We want to offer a driverless reach truck to the firms that build automated warehouses. They'll run it from their own traffic software, so it has to arrive as a complete, safe truck. It keeps a sideways seat and full controls, so a person can take over. Plan on about 100 a year. It's a mid-priced product: cost matters, but downtime matters more.

It carries 1,400 kg with the load's centre 600 mm from the fork face. It takes EUR pallets from the 800 mm side and sets them down wholly ahead of itself. Full load goes onto a beam at 4.5 m, and 1,100 kg onto one at 5.3 m. The halls are dry, with level concrete. Doors are 3.0 m high, and some work is under mezzanines, so the mast mustn't grow during the first 1.5 m of lift. I need it 1,250 mm wide, no longer than 2.75 m with the forks drawn in, and 2,800 kg with battery. It should travel at 1 m/s, lift a full load at 0.25 m/s, and hold a full load on a 10% ramp with the power off.

Customers already own batteries and forks. So take the 48 V tray to DIN 43531 C (1,223 x 283 x 784 mm) with the 320 A DIN 43589 plug, and hang forks to ISO 2328 class 2A. One charge should last an eight-hour shift. It must pass the tilt tests, 4% forward while stacking and 6% sideways while travelling, and meet ISO 3691-4 for driverless trucks. The driver needs a guard overhead. How you build it, and who supplies what, is up to you.

## Design

**Where the load sits**

The load weighs 13.7 kN. Drawn in, its centre is 365 mm ahead of the load axle, a tipping moment of 1,400 × 0.365 = 511 kg·m. Reached out by 500 mm, it is 1,400 × 0.865 = 1,211 kg·m. That second case, with the mast raised, sets the ballast. Full-speed travel happens only in the first.

A counterbalanced truck needs no legs, but it is too long: forks of 1.07 m, 0.4 m from fork face to axle, a wheelbase of 1.25 m and 0.2 m behind make 2.9 m. With legs, the forks draw back over the wheelbase of 1,275 mm and the length is 2,460 mm, including the scanner nose.

**Moving the mast, not the forks**

Either the whole mast rolls forward, or a scissor linkage pushes the forks out from a fixed mast. The scissor puts 13.7 × 1.33 = 18.2 kN·m on the mast instead of 13.7 × 0.83 = 11.4 kN·m, so I roll the mast.

The reach of 500 mm comes from the legs. Their scanner guards end 253 mm ahead of the axle, and the fork face reaches 265 mm, so a pallet lands clear of them. The legs leave 916 mm between them for the 800 mm pallet.

The reach carriage has four 123 mm rollers, 410 mm apart, in channels 124 mm inside. The load alone puts 13.7 × 1,205 / 410 / 2 = 20 kN on each front roller, rated at 110 kN. A 50/30 cylinder pulls 18.8 kN at 150 bar. About 2.5 t of moving mass on 4%, plus 2% rolling drag, asks for 1.5 kN.

**Three stages under a 3 m door**

A two-stage mast needs 2.65 m of stage travel for 5.3 m. With half a metre of overlap it stands about 3.2 m high and won't pass the door. Three stages, of which two travel 2,000 mm each, stand at 2,600 mm and still overlap by at least 480 mm.

A centre ram of 70 mm bore lifts the carriage first, at 2:1 through leaf chains, for 1,860 mm. Two side rams of 50 mm bore then raise the middle stage, and chains raise the inner one at twice its speed. A sequence valve keeps the side rams shut until the centre ram is fully out.

At 105 bar the centre ram gives 3,848 mm² × 10.5 / 2 = 20.2 kN at the forks. That leaves 6.5 kN for carriage and friction. The side rams give 41.2 kN on the middle stage, where the load counts double, 27.5 kN. The rest lifts the stages and carriage. The lift relief is at 125 bar. At 0.3 m/s the rams take 35 l/min, which is 6.1 kW of oil power from a 12 kW motor.

Stages are S355 rolled channel, 140 mm deep. Rollers at the foot of each moving stage take the fore-and-aft moment, and bronze plugs at the heads of the outer and middle rails guide the next stage sideways.

**Tilt and sideshift at the carriage**

The load's moment about the upper tilt shaft is 13.7 × 0.693 = 9.5 kN·m. Two 40 mm cylinders, 343 mm below that shaft, give 12.9 kN·m at 150 bar. With the load's weight, the same moment presses the sliding fork frame onto its two 60 mm shafts with about 57 kN in all. At a friction of 0.1 that needs 5.7 kN, and the sideshift cylinder gives 11.4 kN.

**One wheel that drives and steers**

The traction motor stands fixed on the deck and drives down the steering axis, so its cables never twist. Its 24 N·m, through 19.9:1, gives about 450 N·m after losses at a 343 mm wheel. Rolling a laden truck of 4.6 t takes 4,600 × 9.81 × 0.02 × 0.1715 = 155 N·m. At 390°/s the truck travels at 1.17 m/s.

Turning the wheel at standstill is the hard steering case. With 1,930 kg on it and a friction of 0.6, scrubbing takes 18,900 × 0.6 × 0.135 / 4 = 383 N·m. The steering gives 400 rated and 700 peak. The rated 4% in hand rests on an assumed friction, so the scrubbing torque must be measured.

**Stopping without power**

A 10% ramp pulls the laden truck with 4.5 kN. The 50 N·m motor brake holds 50 × 19.9 / 0.1715 = 5.8 kN at the tread. Two load wheel brakes of 150 N·m add 2.1 kN. All three are spring-applied.

A floor scanner covers the drive end, two small scanners on the leg tips watch the fork side, and soft edges line the flanks and go round the corners at the drive end. They and the stop buttons act through two channels on the drives, valves and brakes. The load wheel brakes wait half a second when the mast is out or raised, so that a stop doesn't tip the truck. That has yet to be tried with a raised load.

Bare corners would leave people there with nothing but low speed in turns. The soft edges round them are 24 mm thick, so that they stand no wider than the 30 mm ones on the flanks, and they give 15 mm once they trip. Without a driver, the truck is therefore held to 0.05 m/s over 5° of steering. A corner then moves at up to 65 mm/s, and the motor brake alone stops it in under 2 mm. That leaves 13 / 65 = 0.2 s for the brake to act. The stopping distance is to be tested.

**What 100 a year asks of the shapes**

At this volume I avoid patterns and dies for the pieces we make. The frame is plate, sawn tube and rolled channel, welded together. That asks for flat blanks, sheets curved in one direction only and room for the torch. The slewing bearing's seat is cut after welding. Ballast is flame-cut S235. Seat hood and console are thermoformed ABS, which wants draft and round shoulders. The oil tank is rotation-moulded HDPE. Pins and axles are turned, and the steering gears hobbed.

Motors, gearbox, bearings, cylinders, valves, chains, forks, seat, scanners and controllers are bought, so that the customer can get spares.

**Hoses, battery and the order of work**

Three hoses and a cable run to the moving mast in a flat hairpin behind its foot, then over a 170 mm pulley at the crown. The harness to the roof runs inside the guard.

The inverters go in through the deck and come out the same way with the battery in place. The reach cylinder's rear pin goes in before the drive unit, while its circlip can be reached. Battery and reach carriage then enter from the fork end, and bolted stops close the channels. The nested mast is bolted to the carriage and dowelled once plumb. To change a battery, two bolts join the tray to the reach carriage, and the cylinder draws it out.

**Check against the brief**

- Load and lift: met by force; the mast's strength and sway are to be tested. The fork tops reach 5,920 mm. The truck must stop loads over 1,400 kg, and over 1,250 kg above 5 m; the model has the sensors for this, but not the limit yet.
- Free lift 1.5 m: met, 1,860 mm, though the load backrest rises past the mast's top after 1,560 mm.
- Door 3.0 m: met, 2,686 mm at the navigation scanner.
- Length 2.75 m: met, 2,460 mm.
- Width 1,250 mm: missed. The body is narrower, but the soft edges make it 1,290 mm and the stop buttons about 1,293 mm. Your tray leaves 13.5 mm a side and a soft edge takes 30 mm, so I have to ask: can your aisles take 1,293 mm?
- Mass 2,800 kg: missed. I estimate 3,180 kg, of which about 210 kg is ballast, so leaving that out wouldn't cure it. The wheelbase must take up some of the 290 mm of spare length so that the ballast can go, and frame and mast must lose another 170 kg, plus what the longer legs add. Strength and tilt then have to be worked out anew, and the truck needs more room to turn.
- Travel 1 m/s and lift 0.25 m/s: met by calculation, 1.17 and 0.3 m/s.
- Ramp 10%: met by brake torque; tyre grip to be tested.
- Pallets set down clear of the legs: met, with 12 mm to spare.
- EUR pallets: met with the forks in the notches at ±180 mm. At ±250 mm, where the model still has them, they would touch the outer blocks, so they must move in. Sideshift must be centred between the legs, since 58 mm is free each side.
- Tray and plug standards: met, 1,223 x 283 x 784 mm with 3.5 mm of play at each end, and 320 A, though a customer's tray needs two lugs welded on before the cylinder can draw it out.
- Fork standard: met, 407 mm over the bars. The back of the upper bar's lip is milled to the 20° slope of ISO 2328, which a square lip would miss. A customer's own forks need sensors in their tips, as ours have.
- Eight hours: to be tested. 48 V × 420 Ah is 20 kWh, or 2 kW on average at 80% discharge.
- Tilt tests: to be tested. I estimate 5.0% forward with 1,400 kg at 5 m, and 9% or more sideways.
- ISO 3691-4 and the guard: to be tested.
- Traffic software: not shown. Computer and WLAN are in the model; the interface must be agreed with your customers.
- Sideways seat and full controls: met, with handwheel, three pedals and two joysticks.
- Cost: not costed; quotes are needed.
- Downtime: not shown; repair times must be worked out.

Three weak spots remain. The drive wheel's estimated 1,930 kg is close to its gearbox's 2,000 kg. A driver adds 1,155 / 1,275 of his weight, so 77 kg uses up the rest; if the estimate leaves him out, the gearbox must be stronger. The soft edges round the drive end's corners give so little that a quarter turn on the spot takes 40 s without a driver, and longer still if the brake proves slower than 0.2 s. Faster turns need thicker edges or scanners there. And the empty carriage comes down slowly while the oil is cold, so lowering valve and lift hose must be sized for that.

The model that follows has neither the longer wheelbase nor the lighter frame and mast yet, and its weight holds up its release. The stopping distance in turns must be measured before then, and I also need your answer on the width.

design.py (build123d, millimetres) builds the pieces and their assembly, and ends with product, the parts list, where each made piece names the folder of its shop programs. Its other words: bodies: what moves as one, the first standing still; joins: how the copies of a body hold; joints: a tree, each at 0 in the pose drawn; stops: copies that meet at the end of a range; loops: pins that close a linkage; couples: gears, screws, belts and cables; rolls: how it runs on the floor; cables: drawn only; order: each copy with the way it comes from, and how far; show: about six seconds of the product at work; along: threaded on before the wire is fixed; carries: the load of its use; yearly: how many are made in a year; spec: the ratings, loads, sizes and flows of such a product; drives: what moves each axis; tools: tool points with their payload; unit: two parts of one bought reducer or screw. Part 1 of 7:

FILE: design.py
"""Driverless side-seated reach truck, 1,400 kg. x runs from the load axle to the drive end; the forks point to -x."""
from functools import cache
from math import acos, atan, cos, pi, radians, sin, tan

from build123d import *


SIDES = (-1, 1)  # near, far
CLEAR = {3: 3.4, 4: 4.5, 5: 5.5, 6: 6.6, 8: 9, 10: 11, 12: 13.5, 16: 17.5}  # ISO 273 clearance holes
SINK = 2.24  # head of an ISO 10642 screw, in diameters
PITCH = {3: 0.5, 4: 0.7, 5: 0.8, 6: 1, 8: 1.25, 10: 1.5, 12: 1.75, 16: 2}
PLAY = 0.05  # of a running fit, off the shaft
TIGHT, TYRE_FIT, RUBBER_FIT = 0.03, 0.25, 0.8  # interference of a bearing seat, of a tyre's steel band, and of a rubber plug or grommet
WELD_PLAY = 0.5  # a side, between pieces that are welded apart
PANEL_HOLE = 22.3  # IEC 60947-5-1 push buttons

# Body: straight sides, two corners, and an end that is an arc about the middle of the load axle
WHEELBASE = 1275
SIDE, REAR_R, CORNER_R, REAR_ANGLE, WALL = 617, 1488, 135, 20, 6
BULKHEAD_X, BULKHEAD_T = 908, 20
BAY_X = BULKHEAD_X + BULKHEAD_T
BELLY_Z, BELLY_T, WHEEL_WELL_R = 75, 25, 212
BAY_Z = BELLY_Z + BELLY_T
SKIRT_X, SKIRT_T, SKIRT_PROUD = 1245, 15, 4
DECK_Z, DECK_T = 470, 20
DECK_TOP = DECK_Z + DECK_T
RIB_Y, RIB_T, RIB_END, PLIERS_HOLE, RIB_LEAD = 217, 25, 1455, 60, (1312, 240)
WEIGHT_X, WEIGHT_Y, WEIGHT_T = 1290, 410, 180  # two counterweights stand in each rear corner; the far ones reach to the rib
FLANK_L, FLANK_H, FLANK_T, FLANK_Y, FLANK_X = 150, 220, 100, 505, 1080  # three more stand on the legs, inside the side panels
STEP_Z, PANEL_TOP, SEAM_ANGLE, SWEEP_R, WELD_GAP = 495, 1090, 13, 1850, 0.5
SHELF_Z, SHELF_T, SHELF_X = 1124, 6, 623
SHELF_TOP = SHELF_Z + SHELF_T
FLOOR_T, FLOOR_Y = 4, -530
FLOOR_SCREWS = [(x, y) for x in (950, 1370) for y in (-480, -190)]

# Stations along the middle of the body wall, from the bulkhead on the near side
LAND = (SIDE - CORNER_R - (REAR_R - CORNER_R) * sin(radians(REAR_ANGLE))) / cos(radians(REAR_ANGLE))
CORNER_X = (REAR_R - CORNER_R) * cos(radians(REAR_ANGLE)) - LAND * sin(radians(REAR_ANGLE))
CORNER_MID, REAR_MID = CORNER_R - WALL / 2, REAR_R - WALL / 2
S_CORNER = CORNER_X - BULKHEAD_X
S_LAND = S_CORNER + CORNER_MID * radians(90 - REAR_ANGLE)
S_CENTRE = S_LAND + LAND + REAR_MID * radians(REAR_ANGLE)
S_SEAM = S_CENTRE - REAR_MID * radians(SEAM_ANGLE)

# Outriggers and load wheels
LEG_TOP, LEG_Y, LEG_W, LEG_H, LEG_WALL, LEG_X = 245, 510, 100, 160, 10, 160
RAIL_D, RAIL_W, RAIL_T = 140, 52, 25.4 * 5 / 8  # rolled mast channel with walls of 5/8 inch
CHANNEL_D, CHANNEL_T = 158, 17  # rolled channel of the outriggers, 124 inside
CHANNEL_X, CHANNEL_Y, CHANNEL_Z = -150, LEG_Y - RAIL_W, LEG_TOP - CHANNEL_D / 2
RUB_T, RUB_H, RUB_Z, RUB_X = 5, 60, 135, (SKIRT_X + LEG_X) / 2
EDGE_T, EDGE_H, EDGE_L, EDGE_R, LEAD_HOLE = 30, 58, 1075, 11, 10  # soft contact edge on the rub strip
CORNER_EDGE_T, CORNER_EDGE_X = LEG_Y + LEG_W + RUB_T + EDGE_T - SIDE - SKIRT_PROUD, SKIRT_X + 3  # another goes round the rear corner, flush with it
WHEEL_D, WHEEL_W, WHEEL_Y, TYRE_BORE, DISH_D, DISH_DEPTH = 285, 100, 525, 245, 220, 5
AXLE_Z = WHEEL_D / 2
WHEEL_PLATE_T, ARCH_R, ARCH_T, ARCH_FRONT, ARCH_SLOPE, CAP_T = 12, 150, 8, 129, 16, 5
AXLE_Y = LEG_Y + WHEEL_PLATE_T
AXLE_D, AXLE_FLANGE, AXLE_FLANGE_T, AXLE_SHOULDER, AXLE_THREAD = 50, 128, 10, 30, 40
BEARING_OD, BEARING_W, BEARING_GAP = 90, 20, 16  # 6210
BRAKE_RING, BRAKE_RING_T, BRAKE_ROOM, HUB_D, HUB_Z = 206, 43, 3, 110, 24
DISC_D, DISC_Z, DISC_T, DRIVE_PIN_D, DRIVE_PIN_L, DRIVE_PIN_PCD = 172, 32, 7, 10, 30, 128
BRAKE_LEAD_Z, TIP_LEAD_Z, LEG_CAP_W, LEG_WAY_SIZE = 195, 226, 84, (10, 44)  # both leads leave the leg through its cap
TIP_LEAD_WAY, LEG_WAY = [(60, 262), (140, TIP_LEAD_Z)], (AXLE_Y + 10, (BRAKE_LEAD_Z + TIP_LEAD_Z) / 2)
END_STOP_T, TIP_D, TIP_H, TIP_Z, TIP_GUARD_T, TIP_PITCH = 12, 80, 95, 120, 8, 44
TIP_X, TIP_Y = CHANNEL_X - END_STOP_T - TIP_D / 2 - 3, CHANNEL_Y + TIP_D / 2

# Battery, DIN 43531 C
BATTERY_X, BATTERY_L, BATTERY_W, BATTERY_H = 620, 1223, 283, 784
BEARER_H, CHEEK_T, TRAY_T, TRAY_END_T = 60, 6, 8, 10
BAY_PLAY, FLARE_L, FLARE_ANGLE, KEEPER_L, KEEPER_T, KEEPER_GAP = 3.5, 30, 7.5, 90, 20, 3
BAY_Y = BATTERY_L / 2 + BAY_PLAY
BEARER_Y = BAY_Y - LEG_W / 2
BATTERY_Z, BATTERY_MID = LEG_TOP + BEARER_H, BATTERY_X + BATTERY_W / 2
CELL_W, CELL_L, CELL_H, CELL_PITCH_X, CELL_PITCH_Y, POLE_Y, POLE_D, POLE_H = 65, 198, 690, 66, 199, 55, 16, 22  # 3 PzS
CELL_X = [BATTERY_MID + (i - 1.5) * CELL_PITCH_X for i in range(4)]
CELL_Y = [(j - 2.5) * CELL_PITCH_Y for j in range(6)]
CELL_TOP = BATTERY_Z + TRAY_T + CELL_H
STOP_T, STOP_PITCH, PAD_Y, PAD_Z, PAD_T = 10, 50, 470, 730, 4
DRAW_X, DRAW_Y, CARRIER_W, CARRIER_H, CARRIER_L, CARRIER_GAP, RAMP = 590, 416, 40, 50, 320, 2, (5, 35)
CONNECTOR_X, CONNECTOR_Y, CONNECTOR_W, CONNECTOR_H, CONNECTOR_L, CONNECTOR_FOOT = 715, -395, 90, 47, 100, 6  # DIN 43589 320 A, under the battery's roof
CONNECTOR_NOSE, CONNECTOR_WALL, CONNECTOR_PLAY, CONNECTOR_GRIP, CONTACT_PITCH, CONTACT_D, CONTACT_L = 45, 4, 0.3, 40, 36, 14, 38
SOCKET_SCREWS = [(0, -60), (0, -85)]

# Overhead guard
GUARD_TOP, ROOF_T, POST_X = 2110, 6, 1230
ROOF_Z = GUARD_TOP - ROOF_T
POST_TUBE_X, POST_TUBE_W, POST_TUBE_D, TUBE_T = 1247, 30, 60, 4
POST_TUBE_Y = SIDE - WALL - POST_TUBE_D / 2
GRAB_D, GRAB_ANGLE = 34, 47
GRAB_X = CORNER_X + (CORNER_R - WALL - GRAB_D / 2) * sin(radians(GRAB_ANGLE))
GRAB_Y = SIDE - CORNER_R + (CORNER_R - WALL - GRAB_D / 2) * cos(radians(GRAB_ANGLE))
BEAM_H, BEAM_W, BEAM_X, BEAM_MITRE = 100, 50, 900, 30
BEAM_Y, BEAM_Z, BEAM_END = SIDE - WALL - BEAM_W / 2, ROOF_Z - BEAM_H / 2, POST_TUBE_X + 23
WINDOW_ANGLE, WINDOW_W, WINDOW_Z, WINDOW_TOP = 25, 64, 1535, 1925
FRONT_BEAM_X, FRONT_BEAM_H, FRONT_BEAM_T = 914, 90, 15
ROOF_BARS, ROOF_BAR_PITCH, ROOF_BAR_H, ROOF_BAR_T, SIGHT_W = 8, 120, 60, 10, 90
ROOF_BAR_X, ROOF_BAR_END = FRONT_BEAM_X + FRONT_BEAM_T, GRAB_X - BEAM_W / 2
ROOF_BARS_Y = [(k - (ROOF_BARS - 1) / 2) * ROOF_BAR_PITCH for k in range(ROOF_BARS)]
HARNESS_HOLE, HARNESS_X, HARNESS_Z, GROMMET_LIP, GROMMET_WALL = 20, 1140, BEAM_Z - 20, 2, 3

# Cab
COVER_T, COVER_DRAFT, COVER_GAP, WASHER_T, CONSOLE_TOP, DASH_Y = 3, 4, 0.5, 1.6, 1255, -380
HOOD_TOP, HOOD_DRAFT = 764, 3
HOOD_PLAN = [(934, -135, 60), (1474, -135, 190), (1474, 130, 600), (1388, 545, 110), (934, 545, 60)]
HOOD_CROWN, HOOD_LEDGE_Z, HOOD_LEDGE_R = [HOOD_PLAN[0], (1332, -135, 150), (1460, -5, 110), *HOOD_PLAN[2:]], 675, 8  # above a ledge, the corner by the step is drawn in
STAND_T, STAND_X, STAND_W, STAND_Y, STAND_FOOT, SEAT_LEAD = 8, (990, 1135), 155, (-80, 500), 38, (1045, 45)  # near and far leg
STAND_TOP = HOOD_TOP - COVER_T
STAND_SCREWS = [(x + k, y + s * (STAND_FOOT - 13)) for s, x, y in zip(SIDES, STAND_X, STAND_Y) for k in (65, STAND_W - 20)]
LID_X, LID_Y, LID_R, LID_T, LID_LAP = (986, 1130), (380, 476), 20, 2, 8  # opening over the oil filter and filler
LID_SCREWS = [(LID_X[1] + 20, y) for y in (LID_Y[0] + 16, LID_Y[1] - 16)]
FAN_X, FAN_Z, VENT_D, VENT_PITCH = 1067, 640, 10, 15
FAN_S, FAN_T, FAN_P, FAN_HOLE, FAN_FL, FAN_BORE, FAN_HUB, FAN_BLADES, FAN_ARMS, FAN_ARM, FAN_WIRE = 120, 25, 105, 4.3, 4, 115.6, 42, 7, 4, 3.4, 1.5  # standard 120 mm fan
SEAT_X, SEAT_Y, SEAT_W, SEAT_PANEL, SEAT_SEAM = 1155, 160, 440, 250, 8
SEAT_SCREWS = [(x, y) for x in (-150, 150) for y in (-195, 195)]
COLUMN_X, COLUMN_Y, COLUMN_LEAN, COLUMN_L, COLUMN_FOOT = 1185, -320, 35, 150, 10
COLUMN_SCREWS = [(x, y) for x in (-48, 48) for y in (-28, 6)]
PEDALS = [(x, -400) for x in (1030, 1140, 1250)]  # accelerator, brake and dead man
PEDAL_PITCH = 110
CONTROLS_X = 820
JOYSTICKS, KEY_AT, DIRECTION_AT, HORN_BUTTON_AT, SEAT_STOP_AT = [(CONTROLS_X, -40), (CONTROLS_X, 40)], *[(CONTROLS_X, y) for y in (120, -110, -170, 210)]
END_STOPS_Y, END_STOPS_Z = 500, 32  # stop buttons that face the forks
CONTROLS = [*JOYSTICKS, KEY_AT, DIRECTION_AT, HORN_BUTTON_AT]
CONSOLE_LEADS = [JOYSTICKS[0], SEAT_STOP_AT, (850, -556)]
COVER_SCREWS = {"dash": [(760, -500), (960, -500)], "console": [(820, -280), (820, 520)]}
SHIELD_X, SHIELD_Y, SHIELD_ANGLE, SHIELD_T, RIM_D, RIM_WALL = 700, (-250, 550), 40, 4, 16, 2
SHIELD_BOLTS = [(SHIELD_X + SHIELD_ANGLE / 2 + 2, y) for y in (-120, 170, 460)]
PANE_SCREWS = [(y + 40, 25) for x, y in SHIELD_BOLTS]
PILLARS = COVER_SCREWS["dash"] + COVER_SCREWS["console"] + SHIELD_BOLTS
RIM_PATH = [(-240, 12), (80, 212, 800), (540, 115, 48), (540, 4)]

# Drive unit
DRIVE_D, DRIVE_W = 343, 135
DRIVE_Z = DRIVE_D / 2
DRIVE_FLANGE_Y, DRIVE_DISC_T, DRIVE_PCD, DRIVE_PILOT = 30, 14, 110, 80
SLEW_BORE, SLEW_OD, SLEW_W, SLEW_RECESS, SLEW_PCD_IN, SLEW_PCD_OUT, SLEW_HOLES, SLEW_SINK = 160, 295, 35, 3, 184, 270, 12, 11
SLEW_Z, SLEW_SEAT = DECK_Z + SLEW_RECESS - SLEW_W, SLEW_OD + 0.2
MODULE, RING_TEETH, PINION_TEETH, GEAR_W, BACKLASH, RING_BORE, RING_BOSS = 3, 90, 20, 25, 0.2, 150, 2
RING_Z = SLEW_Z - 1 - RING_BOSS - GEAR_W
PINION_Y, PINION_W, PINION_BORE, KEY_W, KEY_H, KEY_DEPTH = MODULE * (RING_TEETH + PINION_TEETH) / 2, 28, 25, 8, 7, 4
PINION_Z = RING_Z - 1
LAY_Y, INPUT_R, SPUR_Z, SPUR_W = -112, 31, 357, 24
SPUR_RATIO, BEVEL_RATIO, COUPLING_PLAY = 65 / 25, 46 / 6, 0.2
MOTOR_D, MOTOR_SPIGOT, MOTOR_PCD, MOTOR_FLANGE_T, MOTOR_SHAFT = 206, 204, 244, 14, 25
MOTOR_LUGS = (30, 150, 210, 330)
TRACTION_L, PUMP_MOTOR_L, SHIELD_H, BRAKE_D, BRAKE_H, BRAKE_PCD = 205, 235, 60, 162, 52, 145
STEER_D, STEER_SPIGOT, STEER_L = 100, 50, 215
STEER_SCREWS = [(x, y) for x in (-58, 58) for y in (-18, 18)]

# Hydraulics and electrics under the deck
PUMP_X, PUMP_Y, MOUNT_H = 1275, 375, 15
PUMP_PILOT, PUMP_PITCH = 82.55, 106.4  # SAE J744 A two-bolt flange
TANK_X, TANK_Y, TANK_W, TANK_D, TANK_H, TANK_T, TANK_R = 1053, 380, 185, 210, 570, 5, 25  # 15 litres stand above the strainer; the rams take 12
FILTER_AT, FILLER_AT, FILTER_HOLE, SPIGOT_HOLE, SUCTION_Z, TANK_SQUEEZE = (-21, 48), (48, 52), 55, 30, 60, 0.6
RETURN_Z, RETURN_D, RETURN_BORE = 130, 25, 22  # the filter's outlet tube ends under the oil with all rams out
VALVE_X, VALVE_Y, VALVE_PORTS = 1150, -440, (1064, 1090, 1118, 1150, 1184, 1220)
VALVE_SCREWS = [(x, y) for x in (-115, 115) for y in (-30, 30)]
COIL_D, COIL_L, LOCK_VALVE_Z = 36, 45, 78
INVERTERS_Y, INVERTER_Z, INVERTER, INVERTER_BASE_T = (-67, 123), 290, (180, 220, 85), 12
CONTROLLER_AT, CONTROLLER = (-505, 355), (130, 180, 45)
CONTACTOR_AT, CONTACTOR = (-385, 340), (70, 130, 85)
FUSE_AT, FUSE_BOX_AT, FUSE = (-573, 720), (-295, 340), (50, 130, 45)
HORN_AT, HORN, HORN_D = (-420, 900), (60, 130, 45), 90
SAFETY_IO_AT, SAFETY_IO = (-440, 188), (130, 140, 55)
SWITCH_D, SWITCH_L, SWITCH_HOLE, SWITCH_GAP, SWITCH_NUT, REACH_SWITCH_AT = 18, 70, 18.5, 6, (24, 4), (-335, 262)  # inductive safety switches
RIB_UNITS_X, RIB_UNITS_Z, RIB_UNIT = (1190, 1340), 365, (120, 180, 55)
UNIT_BASE_T, UNIT_EAR = 6, 20
LOOP_Y, LOOP_Z, LOOP_W, LOOP_H, REACH_HOSE_Z, POWER_D = 190, 146, 40, 70, 258, 16
SUPPLY_D, SUPPLY_R, PIPE_D = 20, 70, 12  # compact DN12 hose for 225 bar and its least bend; steel pipe 12 x 1
LOOP_RUNS = [(SUPPLY_D, 127), (12, 145), (12, 159), (8, 171)]  # diameter and height of the three hoses and the cable to the mast
LOOP_CLAMP_L, LOOP_CLAMP_T, LOOP_CLAMP_Z, LOOP_CLAMP_TOP, LOOP_SCREWS_Z, LOOP_LUG_T = 25, 30, 100, 192, (109, 183), 10
LOOP_LEGS_X, LOOP_END_Y, LOOP_GRIP_Y = [BULKHEAD_X - LOOP_CLAMP_L - SUPPLY_R * k for k in (3, 1)], -200, 142  # the hairpin with the mast in, and its clamp on the reach carriage
HOSE_TRAY_X, HOSE_TRAY_Y, HOSE_TRAY_Z, HOSE_TRAY_T = 330, 215, 80, 8  # the mast passes over it, and its chain anchors beside it
# Grommets in the bulkhead and the deck: middle, size, and the diameter and place of each lead
WALL_WAY, WALL_WAY_SIZE = (-548, 1078), (84, 52)
WALL_LEADS = {"plus": (POWER_D, -573, 1068), "minus": (POWER_D, -547, 1068), "controls": (8, -522, 1092), "seat stop": (6, -540, 1092), "end stop": (6, -556, 1092)}
DECK_WAY, DECK_WAY_SIZE = (1025, -570), (100, 44)
DECK_LEADS = {"plus": (POWER_D, 992, -570), "minus": (POWER_D, 1015, -570), "controls": (8, 1038, -560), "seat stop": (6, 1051, -579), "end stop": (6, 1038, -579),
              "column": (6, 1064, -579), "horn": (4, 1056, -560)}

# Reach carriage
REACH, REACH_PLATE_T, REACH_END, REACH_DECK_Z, REACH_DECK_T = 500, 25, 890, 255, 20
REACH_DECK_END = REACH_END - 12
REACH_ROLLERS_X = (430, 840)
REACH_ROLLER_D, REACH_ROLLER_W, REACH_ROLLER_H, REACH_ROLLER_BORE, REACH_STUB_D, REACH_COLLAR = 123, 37, 40, 60, 50, 76
REACH_ROLLER_Y = LEG_Y - CHANNEL_T - 0.5 - REACH_ROLLER_H
REACH_Y, REACH_Z, REACH_PIN_X, LUG_T = -290, 170, 665, 15
REACH_BORE, REACH_ROD, REACH_CLOSED, REACH_TUBE, REACH_EYE, REACH_EYE_W, REACH_NECK, REACH_BASE, REACH_GLAND, REACH_PORT = 50, 30, 705, 60, 50, 30, 29, 22, 73, 16.7  # G3/8 ports
REACH_LUGS_Y = [REACH_Y - REACH_EYE_W / 2 - 1, REACH_Y + REACH_EYE_W / 2 + 1 + LUG_T]
BUFFER_Z, BUFFER_D, BUFFER_H = 210, 30, 20
MANIFOLD_AT, MANIFOLD, SEQUENCE_AT = (760, 290), (170, 150, 145), (40, 35)
PORTS_IN, PORTS_OUT, PORTS_Z = [(696, 127), (735, 145), (696, 166), (735, 178)], (696, 730), (204, 234)
PIN_D, SHEAVE_PIN_D, PIN_SHOULDER, PIN_HEAD_T, PIN_END_PLAY = 25, 30, 4, 4, 0.8
CLIPS = {PIN_D: (1.2, 23.9), SHEAVE_PIN_D: (1.5, 28.6)}  # DIN 471: thickness and groove

# Mast: three nested stages, each set a little ahead of the one that guides it
MAST_X, MAST_Y, MAST_Z, MAST_TOP, STAGE_TOP, STAGE_STEP, STAGE_GAP = 465, 370, 100, 2600, 2580, 5, 4
MIDDLE_X, MIDDLE_Y = MAST_X - STAGE_STEP, MAST_Y - RAIL_W - STAGE_GAP
INNER_X, INNER_Y = MIDDLE_X - STAGE_STEP, MIDDLE_Y - RAIL_W - STAGE_GAP
MAST_BACK, MIDDLE_BACK, INNER_BACK = (x + RAIL_D / 2 for x in (MAST_X, MIDDLE_X, INNER_X))
STAGE_LIFT, FREE_LIFT = 2000, 1860
STAGE_ROLLERS_Z = (160, 540)
ROLLER_D, ROLLER_W, ROLLER_BORE, ROLLER_SEAT, STUB_D, STUB_L, STUB_COLLAR = 107.7, 31, 50, 26, 40, RAIL_T, 66
WEAR_Z, WEAR_D, WEAR_SHANK, WEAR_L, WEAR_PLAY = (2545, 2565), 15, 6, 6, 1  # plugs in the flanges' tips guide the next stage at the head
MAST_BOLTS, SHIM_T = [(MAST_X + x, z) for x in (-32, 32) for z in (310, 350, 555, 595)], 1
MAST_DOWELS, DOWEL_D, DOWEL_L = [(MAST_X + x, z) for x in (-32, 32) for z in (270, 515)], 16, 40  # reamed through once the mast is set plumb
REACH_IN = MAST_Y + SHIM_T
REACH_OUT = REACH_IN + REACH_PLATE_T
HATCH_Z, HATCH, HATCH_R, HATCH_PLUG_T = 2505, 52, 7, 8
RAIL_STOP_X, RAIL_STOP_Z = 38, 2560  # a screw's head keeps the fork carriage in its rails
HEAD_X, HEAD_T, HEAD_TIE_H, HEAD_TIE_T = 715, 12, 70, 40
TIES_Z, BLOCK_T, FOOT_Z, CROWN_Z = (1315, 2250), 40, 120, 2490
RAM_X, RAM_Y, RAM_OD, RAM_BORE, RAM_ROD, RAM_TOP, RAM_SPIGOT, PISTON_L = 575, 325, 62, 50, 40, 2310, 24, 40
TIE_T, TIE_Y, TIE_SEAT, TIE_SCREW_L = 60, MAST_Y + 25, RAM_OD + 1, 45  # the ties keep the outer rails upright against the side rollers
RAM_PORT_Z, RAM_PORT_DEPTH, RAM_PORT_ANGLES, PIPE_X = 25, 6, (60, 0), 637  # G3/8 ports over the mast's foot, near and far
MIDDLE_TIE, SWITCH_LUG, MAST_SWITCH_AT = (600, 100, 15), (34, 45, 6), (580, 272, 184)
SHEAVE_R, SHEAVE_W, SHEAVE_Y, SHEAVE_Z, SHEAVE_LUG_T, CHAIN_D, HOSE_D, LIFT_HOSE_D = 50, 68, 184, 2428, 10, 16, 12, 16
CHAIN_X, CHAIN_GROOVE, HOSE_GROOVES = 565, 18, (42, 59)
SHEAVE_X, CHAIN_SHEAVE_W = CHAIN_X - CHAIN_GROOVE, 2 * CHAIN_GROOVE
# Compact mast hoses for 210 bar: DN6 bends at a radius of 35, DN10 at 65
PULLEY_R, PULLEY_Z, PULLEY_GROOVES = 85, 2391, [(8, 8), (HOSE_D, 21), (HOSE_D, 36), (LIFT_HOSE_D, 53)]  # diameter and place of cable, two hoses and lift hose
INNER_TIE_T, INNER_TIES = 15, {"foot": (130, 320), "waist": (1130, 1260), "top": (2480, STAGE_TOP)}
INNER_TIE_X, INNER_TIE_Y = INNER_BACK - INNER_TIE_T, INNER_Y - RAIL_W
BRACKET_Z, BRACKET_L, BRACKET_H, BRACKET_W, BRACKET_PITCH = 233, 65, 50, 70, (44, 26)
STAGE_STOP_X, STAGE_STOP_Y, STAGE_STOP_W, STAGE_STOP_T, OVERRUN = 536, 111, 20, 15, 10  # the chain brackets meet these bars
CLAMP_Z, CLAMP_H, CLAMP_W, CLAMP_END, CLAMP_SCREWS_Y = 300, 20, 24, 612, (46, 62)
CENTRE_X, CENTRE_Z, CENTRE_TOP, CENTRE_OD, CENTRE_BORE, CENTRE_ROD, CENTRE_PORT_Z = 442, 160, 1290, 84, 70, 50, 216
CENTRE_HEAD_Z, CENTRE_HEAD_W, CENTRE_SCREWS_Z, CENTRE_SHELF_T = 1370, 50, (1195, 1235), 25
CENTRE_CHAIN_Y = CENTRE_HEAD_W / 2 + CHAIN_GROOVE
ANCHOR_Z, ANCHOR_LUG_T, ANCHOR_L, ANCHOR_TAIL, ANCHOR_NUT_H = 1150, 20, 45, 115, 14.8

# Fork carriage, ISO 2328 class 2A; heights count from the underside of the forks
FORK_Z, FORK_LOW = 420, 20
FORK_FACE, FORK_L, FORK_W, FORK_T, FORK_Y = 235, 1070, 100, 40, 250
BAR_X, BAR_T, BAR_L, BAR_H, BAR_LOW, BAR_SPAN, LIP_T, LIP_H, LIP_SLOPE = FORK_FACE + FORK_T, 25, 750, 90, 76, 407, 16, 13, 20
BAR_TOP = BAR_LOW + BAR_SPAN
NOTCHES_Y, NOTCH_W, HOOK_W = [s * y for s in SIDES for y in (180, 250, 320)], 12, 80
SHAFT_X, SHAFT_D, SHAFT_L, SHAFTS_Z, BUSH_OD, EYE_R = 328, 60, 710, (212, 555), 65, 42
DIMPLE_D, DIMPLE_DEPTH, DIMPLE_POINT = 10.5, 7.4, 118
CHEEK_Y, CARRIAGE_T, CARRIAGE_ROLLERS_Z = INNER_TIE_Y - STAGE_GAP, 20, (140, 620)
CARRIAGE_IN, TOOLING_HOLES = CHEEK_Y - CARRIAGE_T, [(410, z) for z in (230, 400, 540)]
CROSS_X, CROSS_T, CROSS_H, CROSS_Z, YOKE_Z = 364, 15, 70, (295, 600), 275
ARM_Y, ARM_T, ARM_BACK, HANGER_Y, HANGER_T = CARRIAGE_IN - 0.5, 20, 62, 265, 25
TILT, TILT_Y, TILT_PIN_X, TILT_LUG_Y = (-2, 4), 148, 480, 100
SHIFT, SHIFT_Z, SHIFT_OD, SHIFT_BORE, SHIFT_ROD, SHIFT_SPIGOT = 60, 430, 50, 40, 25, 34
REST_TOP, REST_FOOT, REST_X, REST_D, REST_R, REST_PLATE_T = 1020, 300, 254, 34, 85, 8  # its feet clear the wheel arches with the forks down
REST_Y = BAR_L / 2 + REST_PLATE_T + REST_D / 2
REST_WALL, REST_PATH = 3, [(-REST_Y, REST_FOOT), *[(s * REST_Y, REST_TOP - REST_D / 2, REST_R) for s in SIDES], (REST_Y, REST_FOOT)]
REST_RAIL_Z, REST_RAIL_W, REST_RAIL_T, SLATS_Y = 560, 40, 10, (-275, -165, -55, 55, 165, 275)
REST_BOLTS_Z = [z + k for z in (BAR_LOW, BAR_TOP - BAR_H) for k in (25, 60)]
SELECTOR_Z, SELECTOR, SELECTOR_PITCH = 330, (186, 66, 45), (70, 46)
FORK_LEAD_Y = FORK_Y - 20

# Self-driving kit
CABINET_X, CABINET_W, CABINET_Y, CABINET_Z, CABINET_TOP, CABINET_T = 1040, 230, 517, 2122, 2362, 3
CABINET_BOLTS = [(CABINET_X + x, s * 545) for x in (60, 120, 180) for s in SIDES]
DOOR_SCREWS = [(s * (CABINET_Y - 20), z) for s in SIDES for z in (2160, 2325)]
CABINET_MID = CABINET_X + CABINET_W / 2
CABINET_PORTS, PORT_X, PORT_D = (-480, 0), CABINET_MID - 8, 40
COMPUTER_Y, COMPUTER, SAFETY_Y, SAFETY, RADIO_Y, RADIO = 250, (160, 240, 75), -290, (160, 130, 95), 440, (160, 70, 35)
BOARD_Y, BOARD_L, BOARD_W, BOARD_T, BOARD_EDGE, STANDOFF_H = -100, 120, 90, 1.6, 5, 10
BOARD_HOLES = [(i * (BOARD_L / 2 - BOARD_EDGE), j * (BOARD_W / 2 - BOARD_EDGE)) for i in SIDES for j in SIDES]
BOARD_PLUGS = {"safety": (-32, -37), "amber": (20, -37), "beacon": (36, -37), "computer": (-32, 37), "spot": (36, 37)}
BEACON_Y = -465
ANTENNA_X, ANTENNA_Y, ANTENNA_D, ANTENNA_H, ANTENNA_STUD = 1225, 350, 70, 20, 16
ANTENNAS = [(ANTENNA_X, s * ANTENNA_Y) for s in SIDES]
POLE_OD, POLE_TOP, POLE_PLATE, POLE_PLATE_T, POLE_PITCH, LEVEL_H = 60, 2519, 125, 6, 100, 25
LIDAR_Z, LIDAR_W, LIDAR_PITCH = POLE_TOP + 2 * POLE_PLATE_T + LEVEL_H, 106, 60
BOX_X, BOX_Z, BOX_W, BOX_H, BOX_D, BOX_T, HANGER_PLATE_T = 1003, 1677, 335, 205, 54, 2, 6
SCREEN_W, SCREEN_H, SCREEN_RISE, SCREEN_PITCH = 204, 150, 15, 75  # VESA 75
BUTTONS = [(s * 135, z) for s in SIDES for z in (45, -15)]
BOX_SCREWS = [(i * 145, j * 82) for i in SIDES for j in SIDES]
BOX_BOLTS_X, BOX_LEAD, BOX_PAD_T = (BOX_X - 45, BOX_X + 65), (118, -42), 12
STOP_PLATE_Z, STOP_PLATE_H, STOP_PLATE_T, STOP_WING, STOP_BUTTON_Z, AMBER_Z, AMBER_PITCH, AMBER_CELL = 1628, 215, 3, 25, 1568, 1662, 84, 34
STOP_SCREWS_Z, STOP_EAR = (STOP_PLATE_Z - 92, STOP_PLATE_Z + 92), 4
SPOT_PITCH = 96
NOSE_R, NOSE_FLANK, NOSE_FOOT, NOSE_Z, NOSE_TOP, NOSE_T, NOSE_X = 115, 30, 13, 85, 262, 5, 1625
NOSE_SCREWS_Z, SCAN_SLOT_Z = (120, 215), (112, 158)
SCANNER_X, SCANNER_D, SCANNER_PITCH, SCANNER_LEAD = 1555, 104, 70, (120, 205)


# ---------------------------------------------------------------- sketches, features and places

def circle_points(diameter, count, start=0):
    return [(diameter / 2 * cos(radians(a)), diameter / 2 * sin(radians(a))) for a in (start + 360 * k / count for k in range(count))]


def square_points(across, along=None):
    return [(i * across / 2, j * (across if along is None else along) / 2) for i in SIDES for j in SIDES]


def shifted(points, x, y):
    return [(x + u, y + v) for u, v in points]


def outline(*corners):
    """A face through corners (x, y), rounded where a radius follows."""
    turn = sum(a[0] * b[1] - b[0] * a[1] for a, b in zip(corners, corners[1:] + corners[:1]))
    with BuildSketch() as face:
        Polygon(*[c[:2] for c in (corners if turn > 0 else corners[::-1])], align=None)
        for c in corners:
            if len(c) > 2:
                fillet(face.vertices().sort_by_distance((c[0], c[1], 0))[0], c[2])
    return face.sketch


def mirrored(half):
    """An outline from its corners on +y."""
    return outline(*half, *[(c[0], -c[1], *c[2:]) for c in half[::-1]])


def beside(path, gap):
    """The corners of a path that runs gap to the left of the given one."""
    points = [Vector(*c[:2]) for c in path]
    ways = [(b - a).normalized() for a, b in zip(points, points[1:])]
    moved = []
    for c, p, a, b in zip(path, points, ways[:1] + ways, ways + ways[-1:]):
        q = p + Vector(-a.Y - b.Y, a.X + b.X) * (gap / (1 + a.dot(b)))
        moved.append((q.X, q.Y, *[r - gap * (1 if a.cross(b).Z > 0 else -1) for r in c[2:]]))
    return moved


def strip(path, thickness):
    """The section of a bent sheet: path is one face, and the metal lies to its left."""
    return outline(*path, *beside(path, thickness)[::-1])


def block(x0, x1, y0, y1, z0, z1, mode=Mode.ADD):
    with Locations(((x0 + x1) / 2, (y0 + y1) / 2, (z0 + z1) / 2)):
        Box(abs(x1 - x0), abs(y1 - y0), abs(z1 - z0), mode=mode)


def boss(at, way, diameter, length, mode=Mode.ADD):
    with Locations(aim(at, way)):
        Cylinder(diameter / 2, length, align=(Align.CENTER, Align.CENTER, Align.MIN), mode=mode)


def bore(at, way, diameter, depth):
    boss(at, way, diameter, depth, Mode.SUBTRACT)


def holes(points, diameter):
    """Round holes in the open sketch."""
    with Locations(*points):
        Circle(diameter / 2, mode=Mode.SUBTRACT)


def window(x0, x1, y0, y1, radius):
    """An opening with round corners in the open sketch."""
    with Locations(((x0 + x1) / 2, (y0 + y1) / 2)):
        RectangleRounded(abs(x1 - x0), abs(y1 - y0), radius, mode=Mode.SUBTRACT)


def cable_way(middle, size):
    """The opening for a block grommet in the open sketch."""
    with Locations(middle):
        RectangleRounded(*size, min(12, size[0] // 3), mode=Mode.SUBTRACT)


def turn(*profile, mode=Mode.ADD):
    """Revolves corners (radius, z) about z."""
    revolve(Plane.XZ * outline(*profile), Axis.Z, mode=mode)


def ring(inner, outer, z0, z1, mode=Mode.ADD):
    turn((inner / 2, z0), (outer / 2, z0), (outer / 2, z1), (inner / 2, z1), mode=mode)


def tube_section(width, height, wall):
    with BuildSketch() as section:
        RectangleRounded(width, height, 2 * wall)
        RectangleRounded(width - 2 * wall, height - 2 * wall, wall, mode=Mode.SUBTRACT)
    return section.sketch


def rail_section(depth=RAIL_D, wall=RAIL_T):
    """The back of the web lies on the x axis, and the flanges point to +y."""
    a, b = depth / 2, depth / 2 - wall
    return outline((-a, 0), (a, 0), (a, RAIL_W), (b, RAIL_W), (b, wall), (-b, wall), (-b, RAIL_W), (-a, RAIL_W))


X, Y, Z = Vector(1, 0, 0), Vector(0, 1, 0), Vector(0, 0, 1)


def aim(at, way, across=None):
    """The place whose z axis points along way."""
    way = Vector(way)
    return Location(Plane(at, across or (X if abs(way.X) < 1e-6 else Z.cross(way)), way))


def placed(piece, places):
    return [place * piece for place in places]


def standing(points, z, way=Z):
    return [aim((x, y, z), way) for x, y in points]


def upright(y, x=0, z=0):
    """For a plate drawn in (x, z): it reaches from y toward -y."""
    return aim((x, y, z), -Y)


def pair(inner, thickness, x=0, z=0):
    """Two upright plates with their inner faces at -inner and +inner."""
    return [upright(-inner, x, z), upright(inner + thickness, x, z)]


def crosswise(x, y=0, z=0):
    """For a plate drawn in (y, z): it reaches from x toward +x."""
    return aim((x, y, z), X)


def wall_place(s, z, out=0):
    """The place on the body wall at station s: its z axis points outward, its y axis up."""
    u = min(s, 2 * S_CENTRE - s)
    angle = max(u - S_CORNER, 0) / CORNER_MID if u < S_LAND else radians(90 - REAR_ANGLE) + max(u - S_LAND - LAND, 0) / REAR_MID
    normal = Vector(sin(angle), -cos(angle))
    if u < S_LAND + LAND:
        run = min(u - S_CORNER, 0) + max(u - S_LAND, 0)
        p = Vector(CORNER_X, CORNER_R - SIDE) + normal * CORNER_MID + Z.cross(normal) * run
    else:
        p = normal * REAR_MID
    p, side = p + normal * out, 1 if s <= S_CENTRE else -1
    way = Vector(normal.X, normal.Y * side)
    return aim((p.X, p.Y * side, z), way, Z.cross(way))


def corner_station(angle):
    return S_CORNER + CORNER_MID * radians(angle)


def plan(inset, x0):
    """The body's outline from above, inset from its outer face."""
    y, r = SIDE - inset, REAR_R - inset
    x = (r - y * sin(radians(REAR_ANGLE))) / cos(radians(REAR_ANGLE))
    return [(x0, -y), (x, -y, CORNER_R - inset), (r / cos(radians(REAR_ANGLE)), 0, r), (x, y, CORNER_R - inset), (x0, y)]


def rolled_wall(blank):
    """A blank drawn in (station, z), rolled to the body's plan; its edges stay square to the sheet."""
    sheet = Solid.extrude(strip(plan(0, BULKHEAD_X - 50), WALL).face(), Z * (GUARD_TOP + 50))
    for wire in [blank.face().outer_wire(), *blank.face().inner_wires()]:
        cuts = []
        for edge in wire.edges():
            count = 1 if abs((edge @ 0).X - (edge @ 1).X) < 1e-6 else int(edge.length / 6) + 4
            points = [edge @ (k / count) for k in range(count + 1)]
            rails = [Edge.make_spline([wall_place(p.X, p.Y, out).position for p in points], parameters=list(range(count + 1))) for out in (-WALL, WALL)]
            cuts.append(Face.make_surface_from_curves(*rails))
        sheet = min(sheet.split(Shell(cuts), Keep.ALL), key=lambda solid: abs(solid.volume - blank.area * WALL))
    return sheet


# ---------------------------------------------------------------- chassis weldment

def unit_holes(size):
    """The screws in the two ears of an electrical unit."""
    points = square_points(size[0] - UNIT_EAR, size[1] - UNIT_EAR)
    return points if size[0] > 150 else points[::3]


BULKHEAD_UNITS = [(CONTROLLER_AT, CONTROLLER), (CONTACTOR_AT, CONTACTOR), (FUSE_BOX_AT, FUSE), (SAFETY_IO_AT, SAFETY_IO), (FUSE_AT, FUSE), (HORN_AT, HORN)]
INVERTER_SCREWS = [p for y in INVERTERS_Y for p in shifted(unit_holes(INVERTER), y, INVERTER_Z)]  # driven from the bay, with the battery in place
BULKHEAD_SCREWS = [p for at, size in BULKHEAD_UNITS for p in shifted(unit_holes(size), *at)]
RIB_SCREWS = [p for x in RIB_UNITS_X for p in shifted(unit_holes(RIB_UNIT), x, RIB_UNITS_Z)]
BUFFERS = [(s * (REACH_IN + REACH_PLATE_T / 2), BUFFER_Z) for s in SIDES]
MOTOR_SCREWS = [(MOTOR_PCD / 2 * cos(radians(a)), MOTOR_PCD / 2 * sin(radians(a))) for a in MOTOR_LUGS]
SLEW_INNER, SLEW_OUTER = circle_points(SLEW_PCD_IN, SLEW_HOLES, 15), circle_points(SLEW_PCD_OUT, SLEW_HOLES, 15)
AXLE_SCREWS, WHEEL_BRAKE_SCREWS = circle_points(100, 6), circle_points(190, 3, 90)
DRIVE_PINS, SELECTOR_SCREWS = circle_points(DRIVE_PIN_PCD, 3), square_points(*SELECTOR_PITCH)
END_STOP_SCREWS = [(y, s * (CHANNEL_D - CHANNEL_T) / 2) for y in (13, 40) for s in SIDES]  # from the back of the channel and from its middle
DRIVE_BOLTS, BRAKE_SCREWS = circle_points(DRIVE_PCD, 5), circle_points(BRAKE_PCD, 3, 90)


def make_bulkhead():
    y = SIDE - WALL
    with BuildPart() as plate:
        with BuildSketch():
            add(outline((-LEG_Y, BELLY_Z), (LEG_Y, BELLY_Z), (LEG_Y, LEG_TOP), (y, LEG_TOP), (y, SHELF_Z), (-y, SHELF_Z), (-y, LEG_TOP), (-LEG_Y, LEG_TOP)))
            window(REACH_Y - 40, REACH_Y + 40, REACH_Z - 40, REACH_Z + 60, 30)  # reach cylinder
            cable_way((LOOP_Y, LOOP_Z), (LOOP_W, LOOP_H))  # hoses to the mast
            cable_way(WALL_WAY, WALL_WAY_SIZE)  # battery and console leads
            holes(INVERTER_SCREWS + BULKHEAD_SCREWS, 6)
            holes([REACH_SWITCH_AT], SWITCH_HOLE)
            holes(BUFFERS, 8)
        extrude(amount=BULKHEAD_T)
    return plate.part


def make_belly_plate():
    with BuildPart() as plate:
        with BuildSketch():
            add(outline(*plan(SKIRT_T - SKIRT_PROUD, BAY_X)))
            for s in SIDES:
                add(outline((BULKHEAD_X, s * LEG_Y), (SKIRT_X, s * LEG_Y), (SKIRT_X, s * SIDE), (BULKHEAD_X, s * SIDE)), mode=Mode.SUBTRACT)
            with Locations((WHEELBASE + WHEEL_WELL_R, 0)):
                SlotOverall(4 * WHEEL_WELL_R, 2 * WHEEL_WELL_R, mode=Mode.SUBTRACT)
            holes(shifted(VALVE_SCREWS, VALVE_X, VALVE_Y), 8)
        extrude(amount=BELLY_T)
    return plate.part


def make_deck():
    with BuildPart() as plate:
        with BuildSketch():
            add(outline(*plan(WALL, BAY_X)))
            window(975, 1345, -515, -262, 40)  # service opening under the floor
            near, far = INVERTERS_Y[0] - INVERTER[0] / 2 - 3, RIB_Y
            add(outline((945, near, 5), (1036, near, 5), (1036, -27, 10), (1100, -27, 10), (1100, far, 5), (945, far, 5)), mode=Mode.SUBTRACT)  # each inverter lifts out here
            window(TANK_X - TANK_W / 2 - 2, TANK_X + TANK_W / 2 + 2, TANK_Y - TANK_D / 2 - 2, TANK_Y + TANK_D / 2 + 2, TANK_R)
            cable_way(DECK_WAY, DECK_WAY_SIZE)  # battery leads and dash harness
            holes([(POST_TUBE_X, s * POST_TUBE_Y) for s in SIDES], HARNESS_HOLE)
            holes([(PUMP_X, PUMP_Y)], 150)
            holes([(WHEELBASE, 0)], MOTOR_SPIGOT)
            holes([(WHEELBASE, PINION_Y)], STEER_SPIGOT)
            holes(shifted(SLEW_OUTER + MOTOR_SCREWS, WHEELBASE, 0) + shifted(MOTOR_SCREWS, PUMP_X, PUMP_Y), 10)
            holes(shifted(STEER_SCREWS, WHEELBASE, PINION_Y) + STAND_SCREWS, 8)
            holes(FLOOR_SCREWS, 6)
        extrude(amount=DECK_T)
        bore((WHEELBASE, 0, 0), Z, SLEW_SEAT, SLEW_RECESS)  # seat of the slewing bearing
    return plate.part


def make_rib():
    with BuildPart() as plate:
        with BuildSketch():
            hose_way = [(955, BAY_Z), (955, 200, 20), (1290, 200, 20), (1290, BAY_Z)]
            add(outline((BAY_X, BAY_Z), *hose_way, (RIB_END, BAY_Z), (RIB_END, DECK_Z), (BAY_X, DECK_Z)))
            window(965, 1105, 270, 450, 12)  # cables
            holes([RIB_LEAD], HARNESS_HOLE)
            holes([(REACH_PIN_X + REACH_CLOSED, REACH_Z)], PLIERS_HOLE)  # in line with the reach cylinder's pin, for its circlip
            holes(RIB_SCREWS, 6)
        extrude(amount=RIB_T)
    return plate.part


def corner_weight(inner):
    """It fills the far rear corner inside the skirt, from y = inner outward."""
    with BuildPart() as slab:
        with BuildSketch():
            add(outline(*plan(SKIRT_T - SKIRT_PROUD + 2, BAY_X)))
            add(outline((WEIGHT_X, SIDE), (WEIGHT_X, WEIGHT_Y + 55, 10), (WEIGHT_X + 45, WEIGHT_Y + 45, 10), (WEIGHT_X + 45, inner, 10), (REAR_R, inner), (REAR_R, SIDE)), mode=Mode.INTERSECT)
        extrude(amount=WEIGHT_T)
    return slab.part


def make_counterweight():  # it is turned over for the near corner
    return corner_weight(WEIGHT_Y)


def make_far_counterweight():
    return corner_weight(RIB_Y + RIB_T + 3)


def make_flank_weight():
    with BuildPart() as slab:
        with BuildSketch():
            RectangleRounded(FLANK_L, FLANK_H, 10, align=(Align.MIN, Align.MIN))
        extrude(amount=FLANK_T)
    return slab.part


def make_hose_tray():  # the hoses to the mast lie on it over the whole reach
    with BuildPart() as plate:
        with BuildSketch():
            add(mirrored([(HOSE_TRAY_X, HOSE_TRAY_Y, 60), (BULKHEAD_X, HOSE_TRAY_Y)]))
        extrude(amount=HOSE_TRAY_T)
    return plate.part


def nose_foot(side, z):
    """Where a foot of the scanner nose lies on the skirt."""
    return wall_place(S_CENTRE + side * REAR_MID * radians(NOSE_FOOT), z, WALL / 2 + SKIRT_PROUD)


def make_skirt():
    with BuildPart() as skirt:
        extrude(Pos(0, 0, BELLY_Z) * strip(plan(-SKIRT_PROUD, SKIRT_X), SKIRT_T), LEG_TOP - BELLY_Z)
        with Locations(*[nose_foot(s, z) for s in SIDES for z in NOSE_SCREWS_Z]):
            Hole(4, 2 * SKIRT_T)
        with Locations(wall_place(S_CENTRE + SCANNER_LEAD[0], SCANNER_LEAD[1])):
            Hole(HARNESS_HOLE / 2, 2 * SKIRT_T)
    return skirt.part


def step_edge(gap=0):
    """The S-shaped top edge of the near side panel; gap opens the root of the weld along its slope."""
    return [(0, PANEL_TOP), (318 + gap, PANEL_TOP, 300), (340 + gap, STEP_Z, 150), (S_SEAM, STEP_Z)]


def sweep_height(s):
    """The top edge of the end panel rises from the step on one arc."""
    return STEP_Z + SWEEP_R - (SWEEP_R ** 2 - (s - S_SEAM) ** 2) ** 0.5


def far_edge(gap=0):
    s = 2 * S_CENTRE - S_SEAM
    return [(s, sweep_height(s) + gap), (s + 265, 730 + gap, 400), (s + 465 - gap, PANEL_TOP, 250), (2 * S_CENTRE, PANEL_TOP)]


def under_sweep(gap=0):
    with BuildSketch() as blank:
        s = 2 * S_CENTRE - S_SEAM
        add(outline((S_SEAM, LEG_TOP), (s, LEG_TOP), (s, PANEL_TOP), (S_SEAM, PANEL_TOP)))
        with Locations((S_SEAM, STEP_Z + SWEEP_R + gap)):
            Circle(SWEEP_R, mode=Mode.SUBTRACT)
    return blank.sketch


def near_side_blank():
    return outline(*step_edge(), (S_SEAM, LEG_TOP), (0, LEG_TOP))


def far_side_blank():
    return outline(*far_edge(), (2 * S_CENTRE, LEG_TOP), (2 * S_CENTRE - S_SEAM, LEG_TOP))


def make_near_side_panel():
    with BuildPart() as panel:
        add(rolled_wall(near_side_blank()))
    return panel.part


def make_end_panel():
    with BuildPart() as panel:
        add(rolled_wall(under_sweep()))
    return panel.part

def make_far_side_panel():
    with BuildPart() as panel:
        add(rolled_wall(far_side_blank()))
    return panel.part


def post_blank(foot):
    """A guard post with its web to the bulkhead, before the side panel's outline is cut from it."""
    front, back = POST_X - BULKHEAD_X, corner_station(56)
    with BuildSketch() as blank:
        add(outline((0, LEG_TOP), (foot, LEG_TOP), (foot, 1130, 300), (back, 1400, 300), (back, GUARD_TOP), (front, GUARD_TOP), (front, SHELF_TOP), (0, SHELF_TOP)))
        s = corner_station(WINDOW_ANGLE)
        window(s - WINDOW_W / 2, s + WINDOW_W / 2, WINDOW_Z, WINDOW_TOP, 12)
    return blank.sketch


def stop_wing(side, z, out=0, post=-1):
    """Where a wing of the stop plate lies on the near post, or on the far one."""
    s = corner_station(WINDOW_ANGLE - post * side * STOP_WING)
    return wall_place(S_CENTRE + post * (S_CENTRE - s), z, WALL / 2 + out) * Pos(side * STOP_EAR, 0, 0)


def near_post_blank():
    with BuildSketch() as blank:
        add(post_blank(corner_station(66)))
        add(outline(*step_edge(WELD_GAP), (S_SEAM, 0), (0, 0)), mode=Mode.SUBTRACT)
    return blank.sketch


def make_near_post():
    with BuildPart() as post:
        add(rolled_wall(near_post_blank()))
        with Locations(*[stop_wing(s, z) for s in SIDES for z in STOP_SCREWS_Z]):
            Hole(2, 2 * WALL)
    return post.part


def far_post_blank():
    with BuildSketch() as blank:
        add(post_blank(S_LAND).mirror(Plane.YZ.offset(S_CENTRE)))
        add(outline(*far_edge(WELD_GAP), (2 * S_CENTRE, 0), (S_CENTRE, 0)), mode=Mode.SUBTRACT)
    return blank.sketch


def make_far_post():
    with BuildPart() as post:
        add(rolled_wall(far_post_blank()))
        with Locations(*[stop_wing(s, z, post=1) for s in SIDES for z in STOP_SCREWS_Z]):
            Hole(2, 2 * WALL)
    return post.part


def seat_trim_blank():
    s, end = S_CENTRE, 2 * S_CENTRE - S_LAND
    with BuildSketch() as blank:
        add(outline((s - 90, STEP_Z - 20), (s - 25, 705, 60), (s + 270, 775, 500), (end, 1110), (end, STEP_Z - 20)))
        add([under_sweep(WELD_GAP), outline(*far_edge(WELD_GAP), (2 * S_CENTRE, 0), (2 * S_CENTRE - S_SEAM - 1, 0))], mode=Mode.SUBTRACT)
    return blank.sketch


def make_seat_trim():
    with BuildPart() as trim:
        add(rolled_wall(seat_trim_blank()))
    return trim.part


def make_leg_tube():
    with BuildPart() as tube:
        extrude(tube_section(LEG_W, LEG_H, LEG_WALL), SKIRT_X - LEG_X)
        bore((LEG_W / 2, RUB_Z - LEG_TOP + LEG_H / 2, RUB_X - LEG_X), -X, LEAD_HOLE, LEG_WALL)  # lead of the contact edge
    return tube.part


def make_leg_cap():
    """Drawn in (y, z) of the far leg, and turned over for the near one."""
    with BuildPart() as plate:
        with BuildSketch():
            with Locations((AXLE_Y + LEG_CAP_W / 2, LEG_TOP - LEG_H / 2)):
                RectangleRounded(LEG_CAP_W, LEG_H - 14, 8)
            cable_way(LEG_WAY, LEG_WAY_SIZE)
        extrude(amount=CAP_T)
    return plate.part


def make_reach_channel():
    with BuildPart() as channel:
        extrude(rail_section(CHANNEL_D, CHANNEL_T), BULKHEAD_X - CHANNEL_X)
        for y, x in END_STOP_SCREWS:
            bore((x, y, 0), Z, 10, 24)
    return channel.part


def make_reach_stop():
    """It shuts the channel's end once the carriage is in; it is drawn like the channel's section."""
    with BuildPart() as plate:
        with BuildSketch():
            with Locations((0, RAIL_W - TIP_D / 2)):
                RectangleRounded(CHANNEL_D + 6, TIP_D, 4)
            holes([(x, y) for y, x in END_STOP_SCREWS], CLEAR[10])
            holes([(0, (CHANNEL_T + RAIL_W) / 2)], 8)
        extrude(amount=END_STOP_T)
    return plate.part


def make_tip_guard():
    """One lies over a tip scanner and one under it; the origin is the scanner's axis."""
    r, back = TIP_D / 2, CHANNEL_X - END_STOP_T - TIP_X
    with BuildPart() as plate:
        with BuildSketch():
            add(mirrored([(-r - 8, r, r - 5), (back, r)]))
            holes([(0, s * TIP_PITCH / 2) for s in SIDES], CLEAR[5])
            holes([(0, 0)], HARNESS_HOLE)
        extrude(amount=TIP_GUARD_T)
    return plate.part


def make_tip_scanner():
    r = TIP_D / 2
    with BuildPart() as scanner:  # it hangs head down, and its window is the waist
        turn((0, 2), (r - 6, 2), (r - 6, 8), (r - 11, 8), (r - 5, 42), (r, 45), (r, TIP_H), (0, TIP_H))
        for s in SIDES:
            bore((0, s * TIP_PITCH / 2, TIP_H), -Z, 5, 12)
    return scanner.part


def make_rub_strip():
    with BuildPart() as bar:
        with BuildSketch():
            RectangleRounded(SKIRT_X - LEG_X - 2, RUB_H, 12)
            holes([(0, 0)], LEAD_HOLE)
        extrude(amount=RUB_T)
    return bar.part


def make_contact_edge():
    with BuildPart() as edge:
        with BuildSketch():
            RectangleRounded(EDGE_L, EDGE_H, EDGE_R + 1)
        extrude(amount=EDGE_T)
        fillet(edge.edges().group_by(Axis.Z)[-1], EDGE_R)
    return edge.part


def make_corner_edge():
    """It goes round the far rear corner, from the flank to the nose, and is turned over for the near one."""
    end = radians(NOSE_FOOT + 1.5)
    with BuildPart() as edge:
        with BuildSketch():
            add(strip(plan(-SKIRT_PROUD - CORNER_EDGE_T, CORNER_EDGE_X), CORNER_EDGE_T))
            add(outline((0, 0), (2 * REAR_R * cos(end), 2 * REAR_R * sin(end)), (0, 2 * REAR_R)), mode=Mode.INTERSECT)
        extrude(amount=EDGE_H / 2, both=True)
        outer = [f for f in edge.faces() if f.normal_at().X + f.normal_at().Y > 0.5]
        fillet([e for f in outer for e in f.edges() if abs(e.center().Z) > 1], EDGE_R)
    return edge.part


def arch_path():
    """The arch's inner face about the axle: a rolled crown and a tail that runs down to the outrigger."""
    front, back = radians(ARCH_FRONT), radians(90 - ARCH_SLOPE)
    half = (front - back) / 2
    apex = Vector(cos(back + half), sin(back + half)) * (ARCH_R / cos(half))
    start = Vector(cos(front), sin(front)) * ARCH_R - Vector(sin(front), -cos(front)) * 5
    top = LEG_TOP - AXLE_Z
    return [(start.X, start.Y), (apex.X, apex.Y, ARCH_R), (apex.X + (apex.Y - top) / tan(radians(ARCH_SLOPE)), top)]


def make_wheel_arch():
    with BuildPart() as arch:
        extrude(strip(arch_path(), ARCH_T), SIDE - CHANNEL_Y)
    return arch.part


def make_wheel_plate():
    low, top = LEG_TOP - LEG_H - AXLE_Z, LEG_TOP - AXLE_Z
    with BuildPart() as plate:
        with BuildSketch():
            add(outline(*arch_path(), (LEG_X, top), (LEG_X, low), (70, -100, 40), (-120, -100, 80), (-120, top - 10)))
            holes([(0, 0)], AXLE_D)
            holes(AXLE_SCREWS, 10)
            holes(WHEEL_BRAKE_SCREWS, 6)
            window(55, LEG_X - 12, BRAKE_LEAD_Z - AXLE_Z - 7, BRAKE_LEAD_Z - AXLE_Z + 7, 6)  # brake lead
            (x0, z0), (x1, z1) = TIP_LEAD_WAY
            add(SlotCenterPoint(((x0 + x1) / 2, (z0 + z1) / 2 - AXLE_Z), (x1, z1 - AXLE_Z), 12, mode=Mode.PRIVATE), mode=Mode.SUBTRACT)  # tip scanner's lead
        extrude(amount=WHEEL_PLATE_T)
    return plate.part


def make_arch_cheek():
    with BuildPart() as plate:
        with BuildSketch():
            add(outline(*arch_path(), (arch_path()[0][0], LEG_TOP - AXLE_Z)))
            add(outline((LEG_X, 0), (2 * LEG_X, 0), (2 * LEG_X, ARCH_R), (LEG_X, ARCH_R)), mode=Mode.SUBTRACT)
        extrude(amount=ARCH_T)
    return plate.part


def make_battery_bearer():
    with BuildPart() as tube:
        extrude(tube_section(LEG_W, BEARER_H, 5), BULKHEAD_X - BATTERY_X)
    return tube.part


def make_bearer_cap():
    with BuildPart() as plate:
        with BuildSketch():
            RectangleRounded(LEG_W - 10.4, BEARER_H - 10, 6)
            holes([(s * STOP_PITCH / 2, 0) for s in SIDES], 10)
        extrude(amount=STOP_T)
    return plate.part


def make_battery_cheek():
    """Drawn in (x, z), from its inner face; its front edge is flared to lead the battery in."""
    front, knee, back = 630, 630 + FLARE_L, BULKHEAD_X - 2
    with BuildPart() as plate:
        flare = strip([(front, FLARE_L * tan(radians(FLARE_ANGLE))), (knee, 0, 2 * CHEEK_T), (back, 0)], CHEEK_T)
        extrude(Plane.XZ * flare, -BULKHEAD_X)
        side = outline((BATTERY_X, LEG_TOP), (back, LEG_TOP), (back, BATTERY_Z + 3), (805, BATTERY_Z + 3, 40), (722, 352, 80), (knee + 14, 362, 80), (BATTERY_X, 362))
        extrude(side, 3 * CHEEK_T, both=True, mode=Mode.INTERSECT)
    return plate.part


def make_far_battery_cheek():
    with BuildPart() as plate:
        add(make_battery_cheek().mirror(Plane.XY))
    return plate.part


def make_battery_keeper():
    """It stands just over a tray end's rear corner, which must rise before the battery can tip."""
    low, top, front = BATTERY_Z + BATTERY_H + KEEPER_GAP, SHELF_Z - SHELF_T, BULKHEAD_X - KEEPER_L
    with BuildPart() as plate:
        with BuildSketch():
            add(outline((front, low + 12), (front + 40, low), (BULKHEAD_X, low), (BULKHEAD_X, top), (front, top)))
        extrude(amount=KEEPER_T)
    return plate.part


def make_battery_roof():
    with BuildPart() as plate:
        drop = SHELF_TOP - BATTERY_Z - BATTERY_H - KEEPER_GAP - 1
        section = strip([(SIDE, -drop), (SIDE, 0, 2 * SHELF_T), (-SIDE, 0, 2 * SHELF_T), (-SIDE, -drop)], SHELF_T)
        extrude(Plane.YZ.offset(SHELF_X) * section, BULKHEAD_X - SHELF_X)
        with Locations(*[p for p in PILLARS if p[0] < BULKHEAD_X], *shifted(SOCKET_SCREWS, CONNECTOR_X, CONNECTOR_Y)):
            Hole(3)
        with Locations(*CONSOLE_LEADS):
            Hole(HARNESS_HOLE / 2)
    return plate.part


def make_dash_shelf():
    y, tongue = SIDE - WALL, COLUMN_Y + 50
    with BuildPart() as plate:
        with BuildSketch():
            add(outline((BULKHEAD_X, -y), (POST_X, -y), (POST_X, -545), (COLUMN_X + 65, -520, 20), (COLUMN_X + 65, tongue, 20), (COLUMN_X - 65, tongue, 20), (COLUMN_X - 65, DASH_Y, 10),
                        (BAY_X + 5, DASH_Y, 10), (BAY_X + 5, y), (BULKHEAD_X, y)))
            holes(shifted(COLUMN_SCREWS, COLUMN_X, COLUMN_Y) + COVER_SCREWS["dash"][1:], 6)
            holes([(COLUMN_X, COLUMN_Y)], HARNESS_HOLE)
        extrude(amount=SHELF_T)
    return plate.part


def make_cylinder_lug():
    with BuildPart() as plate:
        with BuildSketch():
            add(outline((-27, BAY_Z - REACH_Z), (60, BAY_Z - REACH_Z), (30, 30, 25), (-27, 30, 25)))
            holes([(0, 0)], PIN_D)
        extrude(amount=LUG_T)
    return plate.part
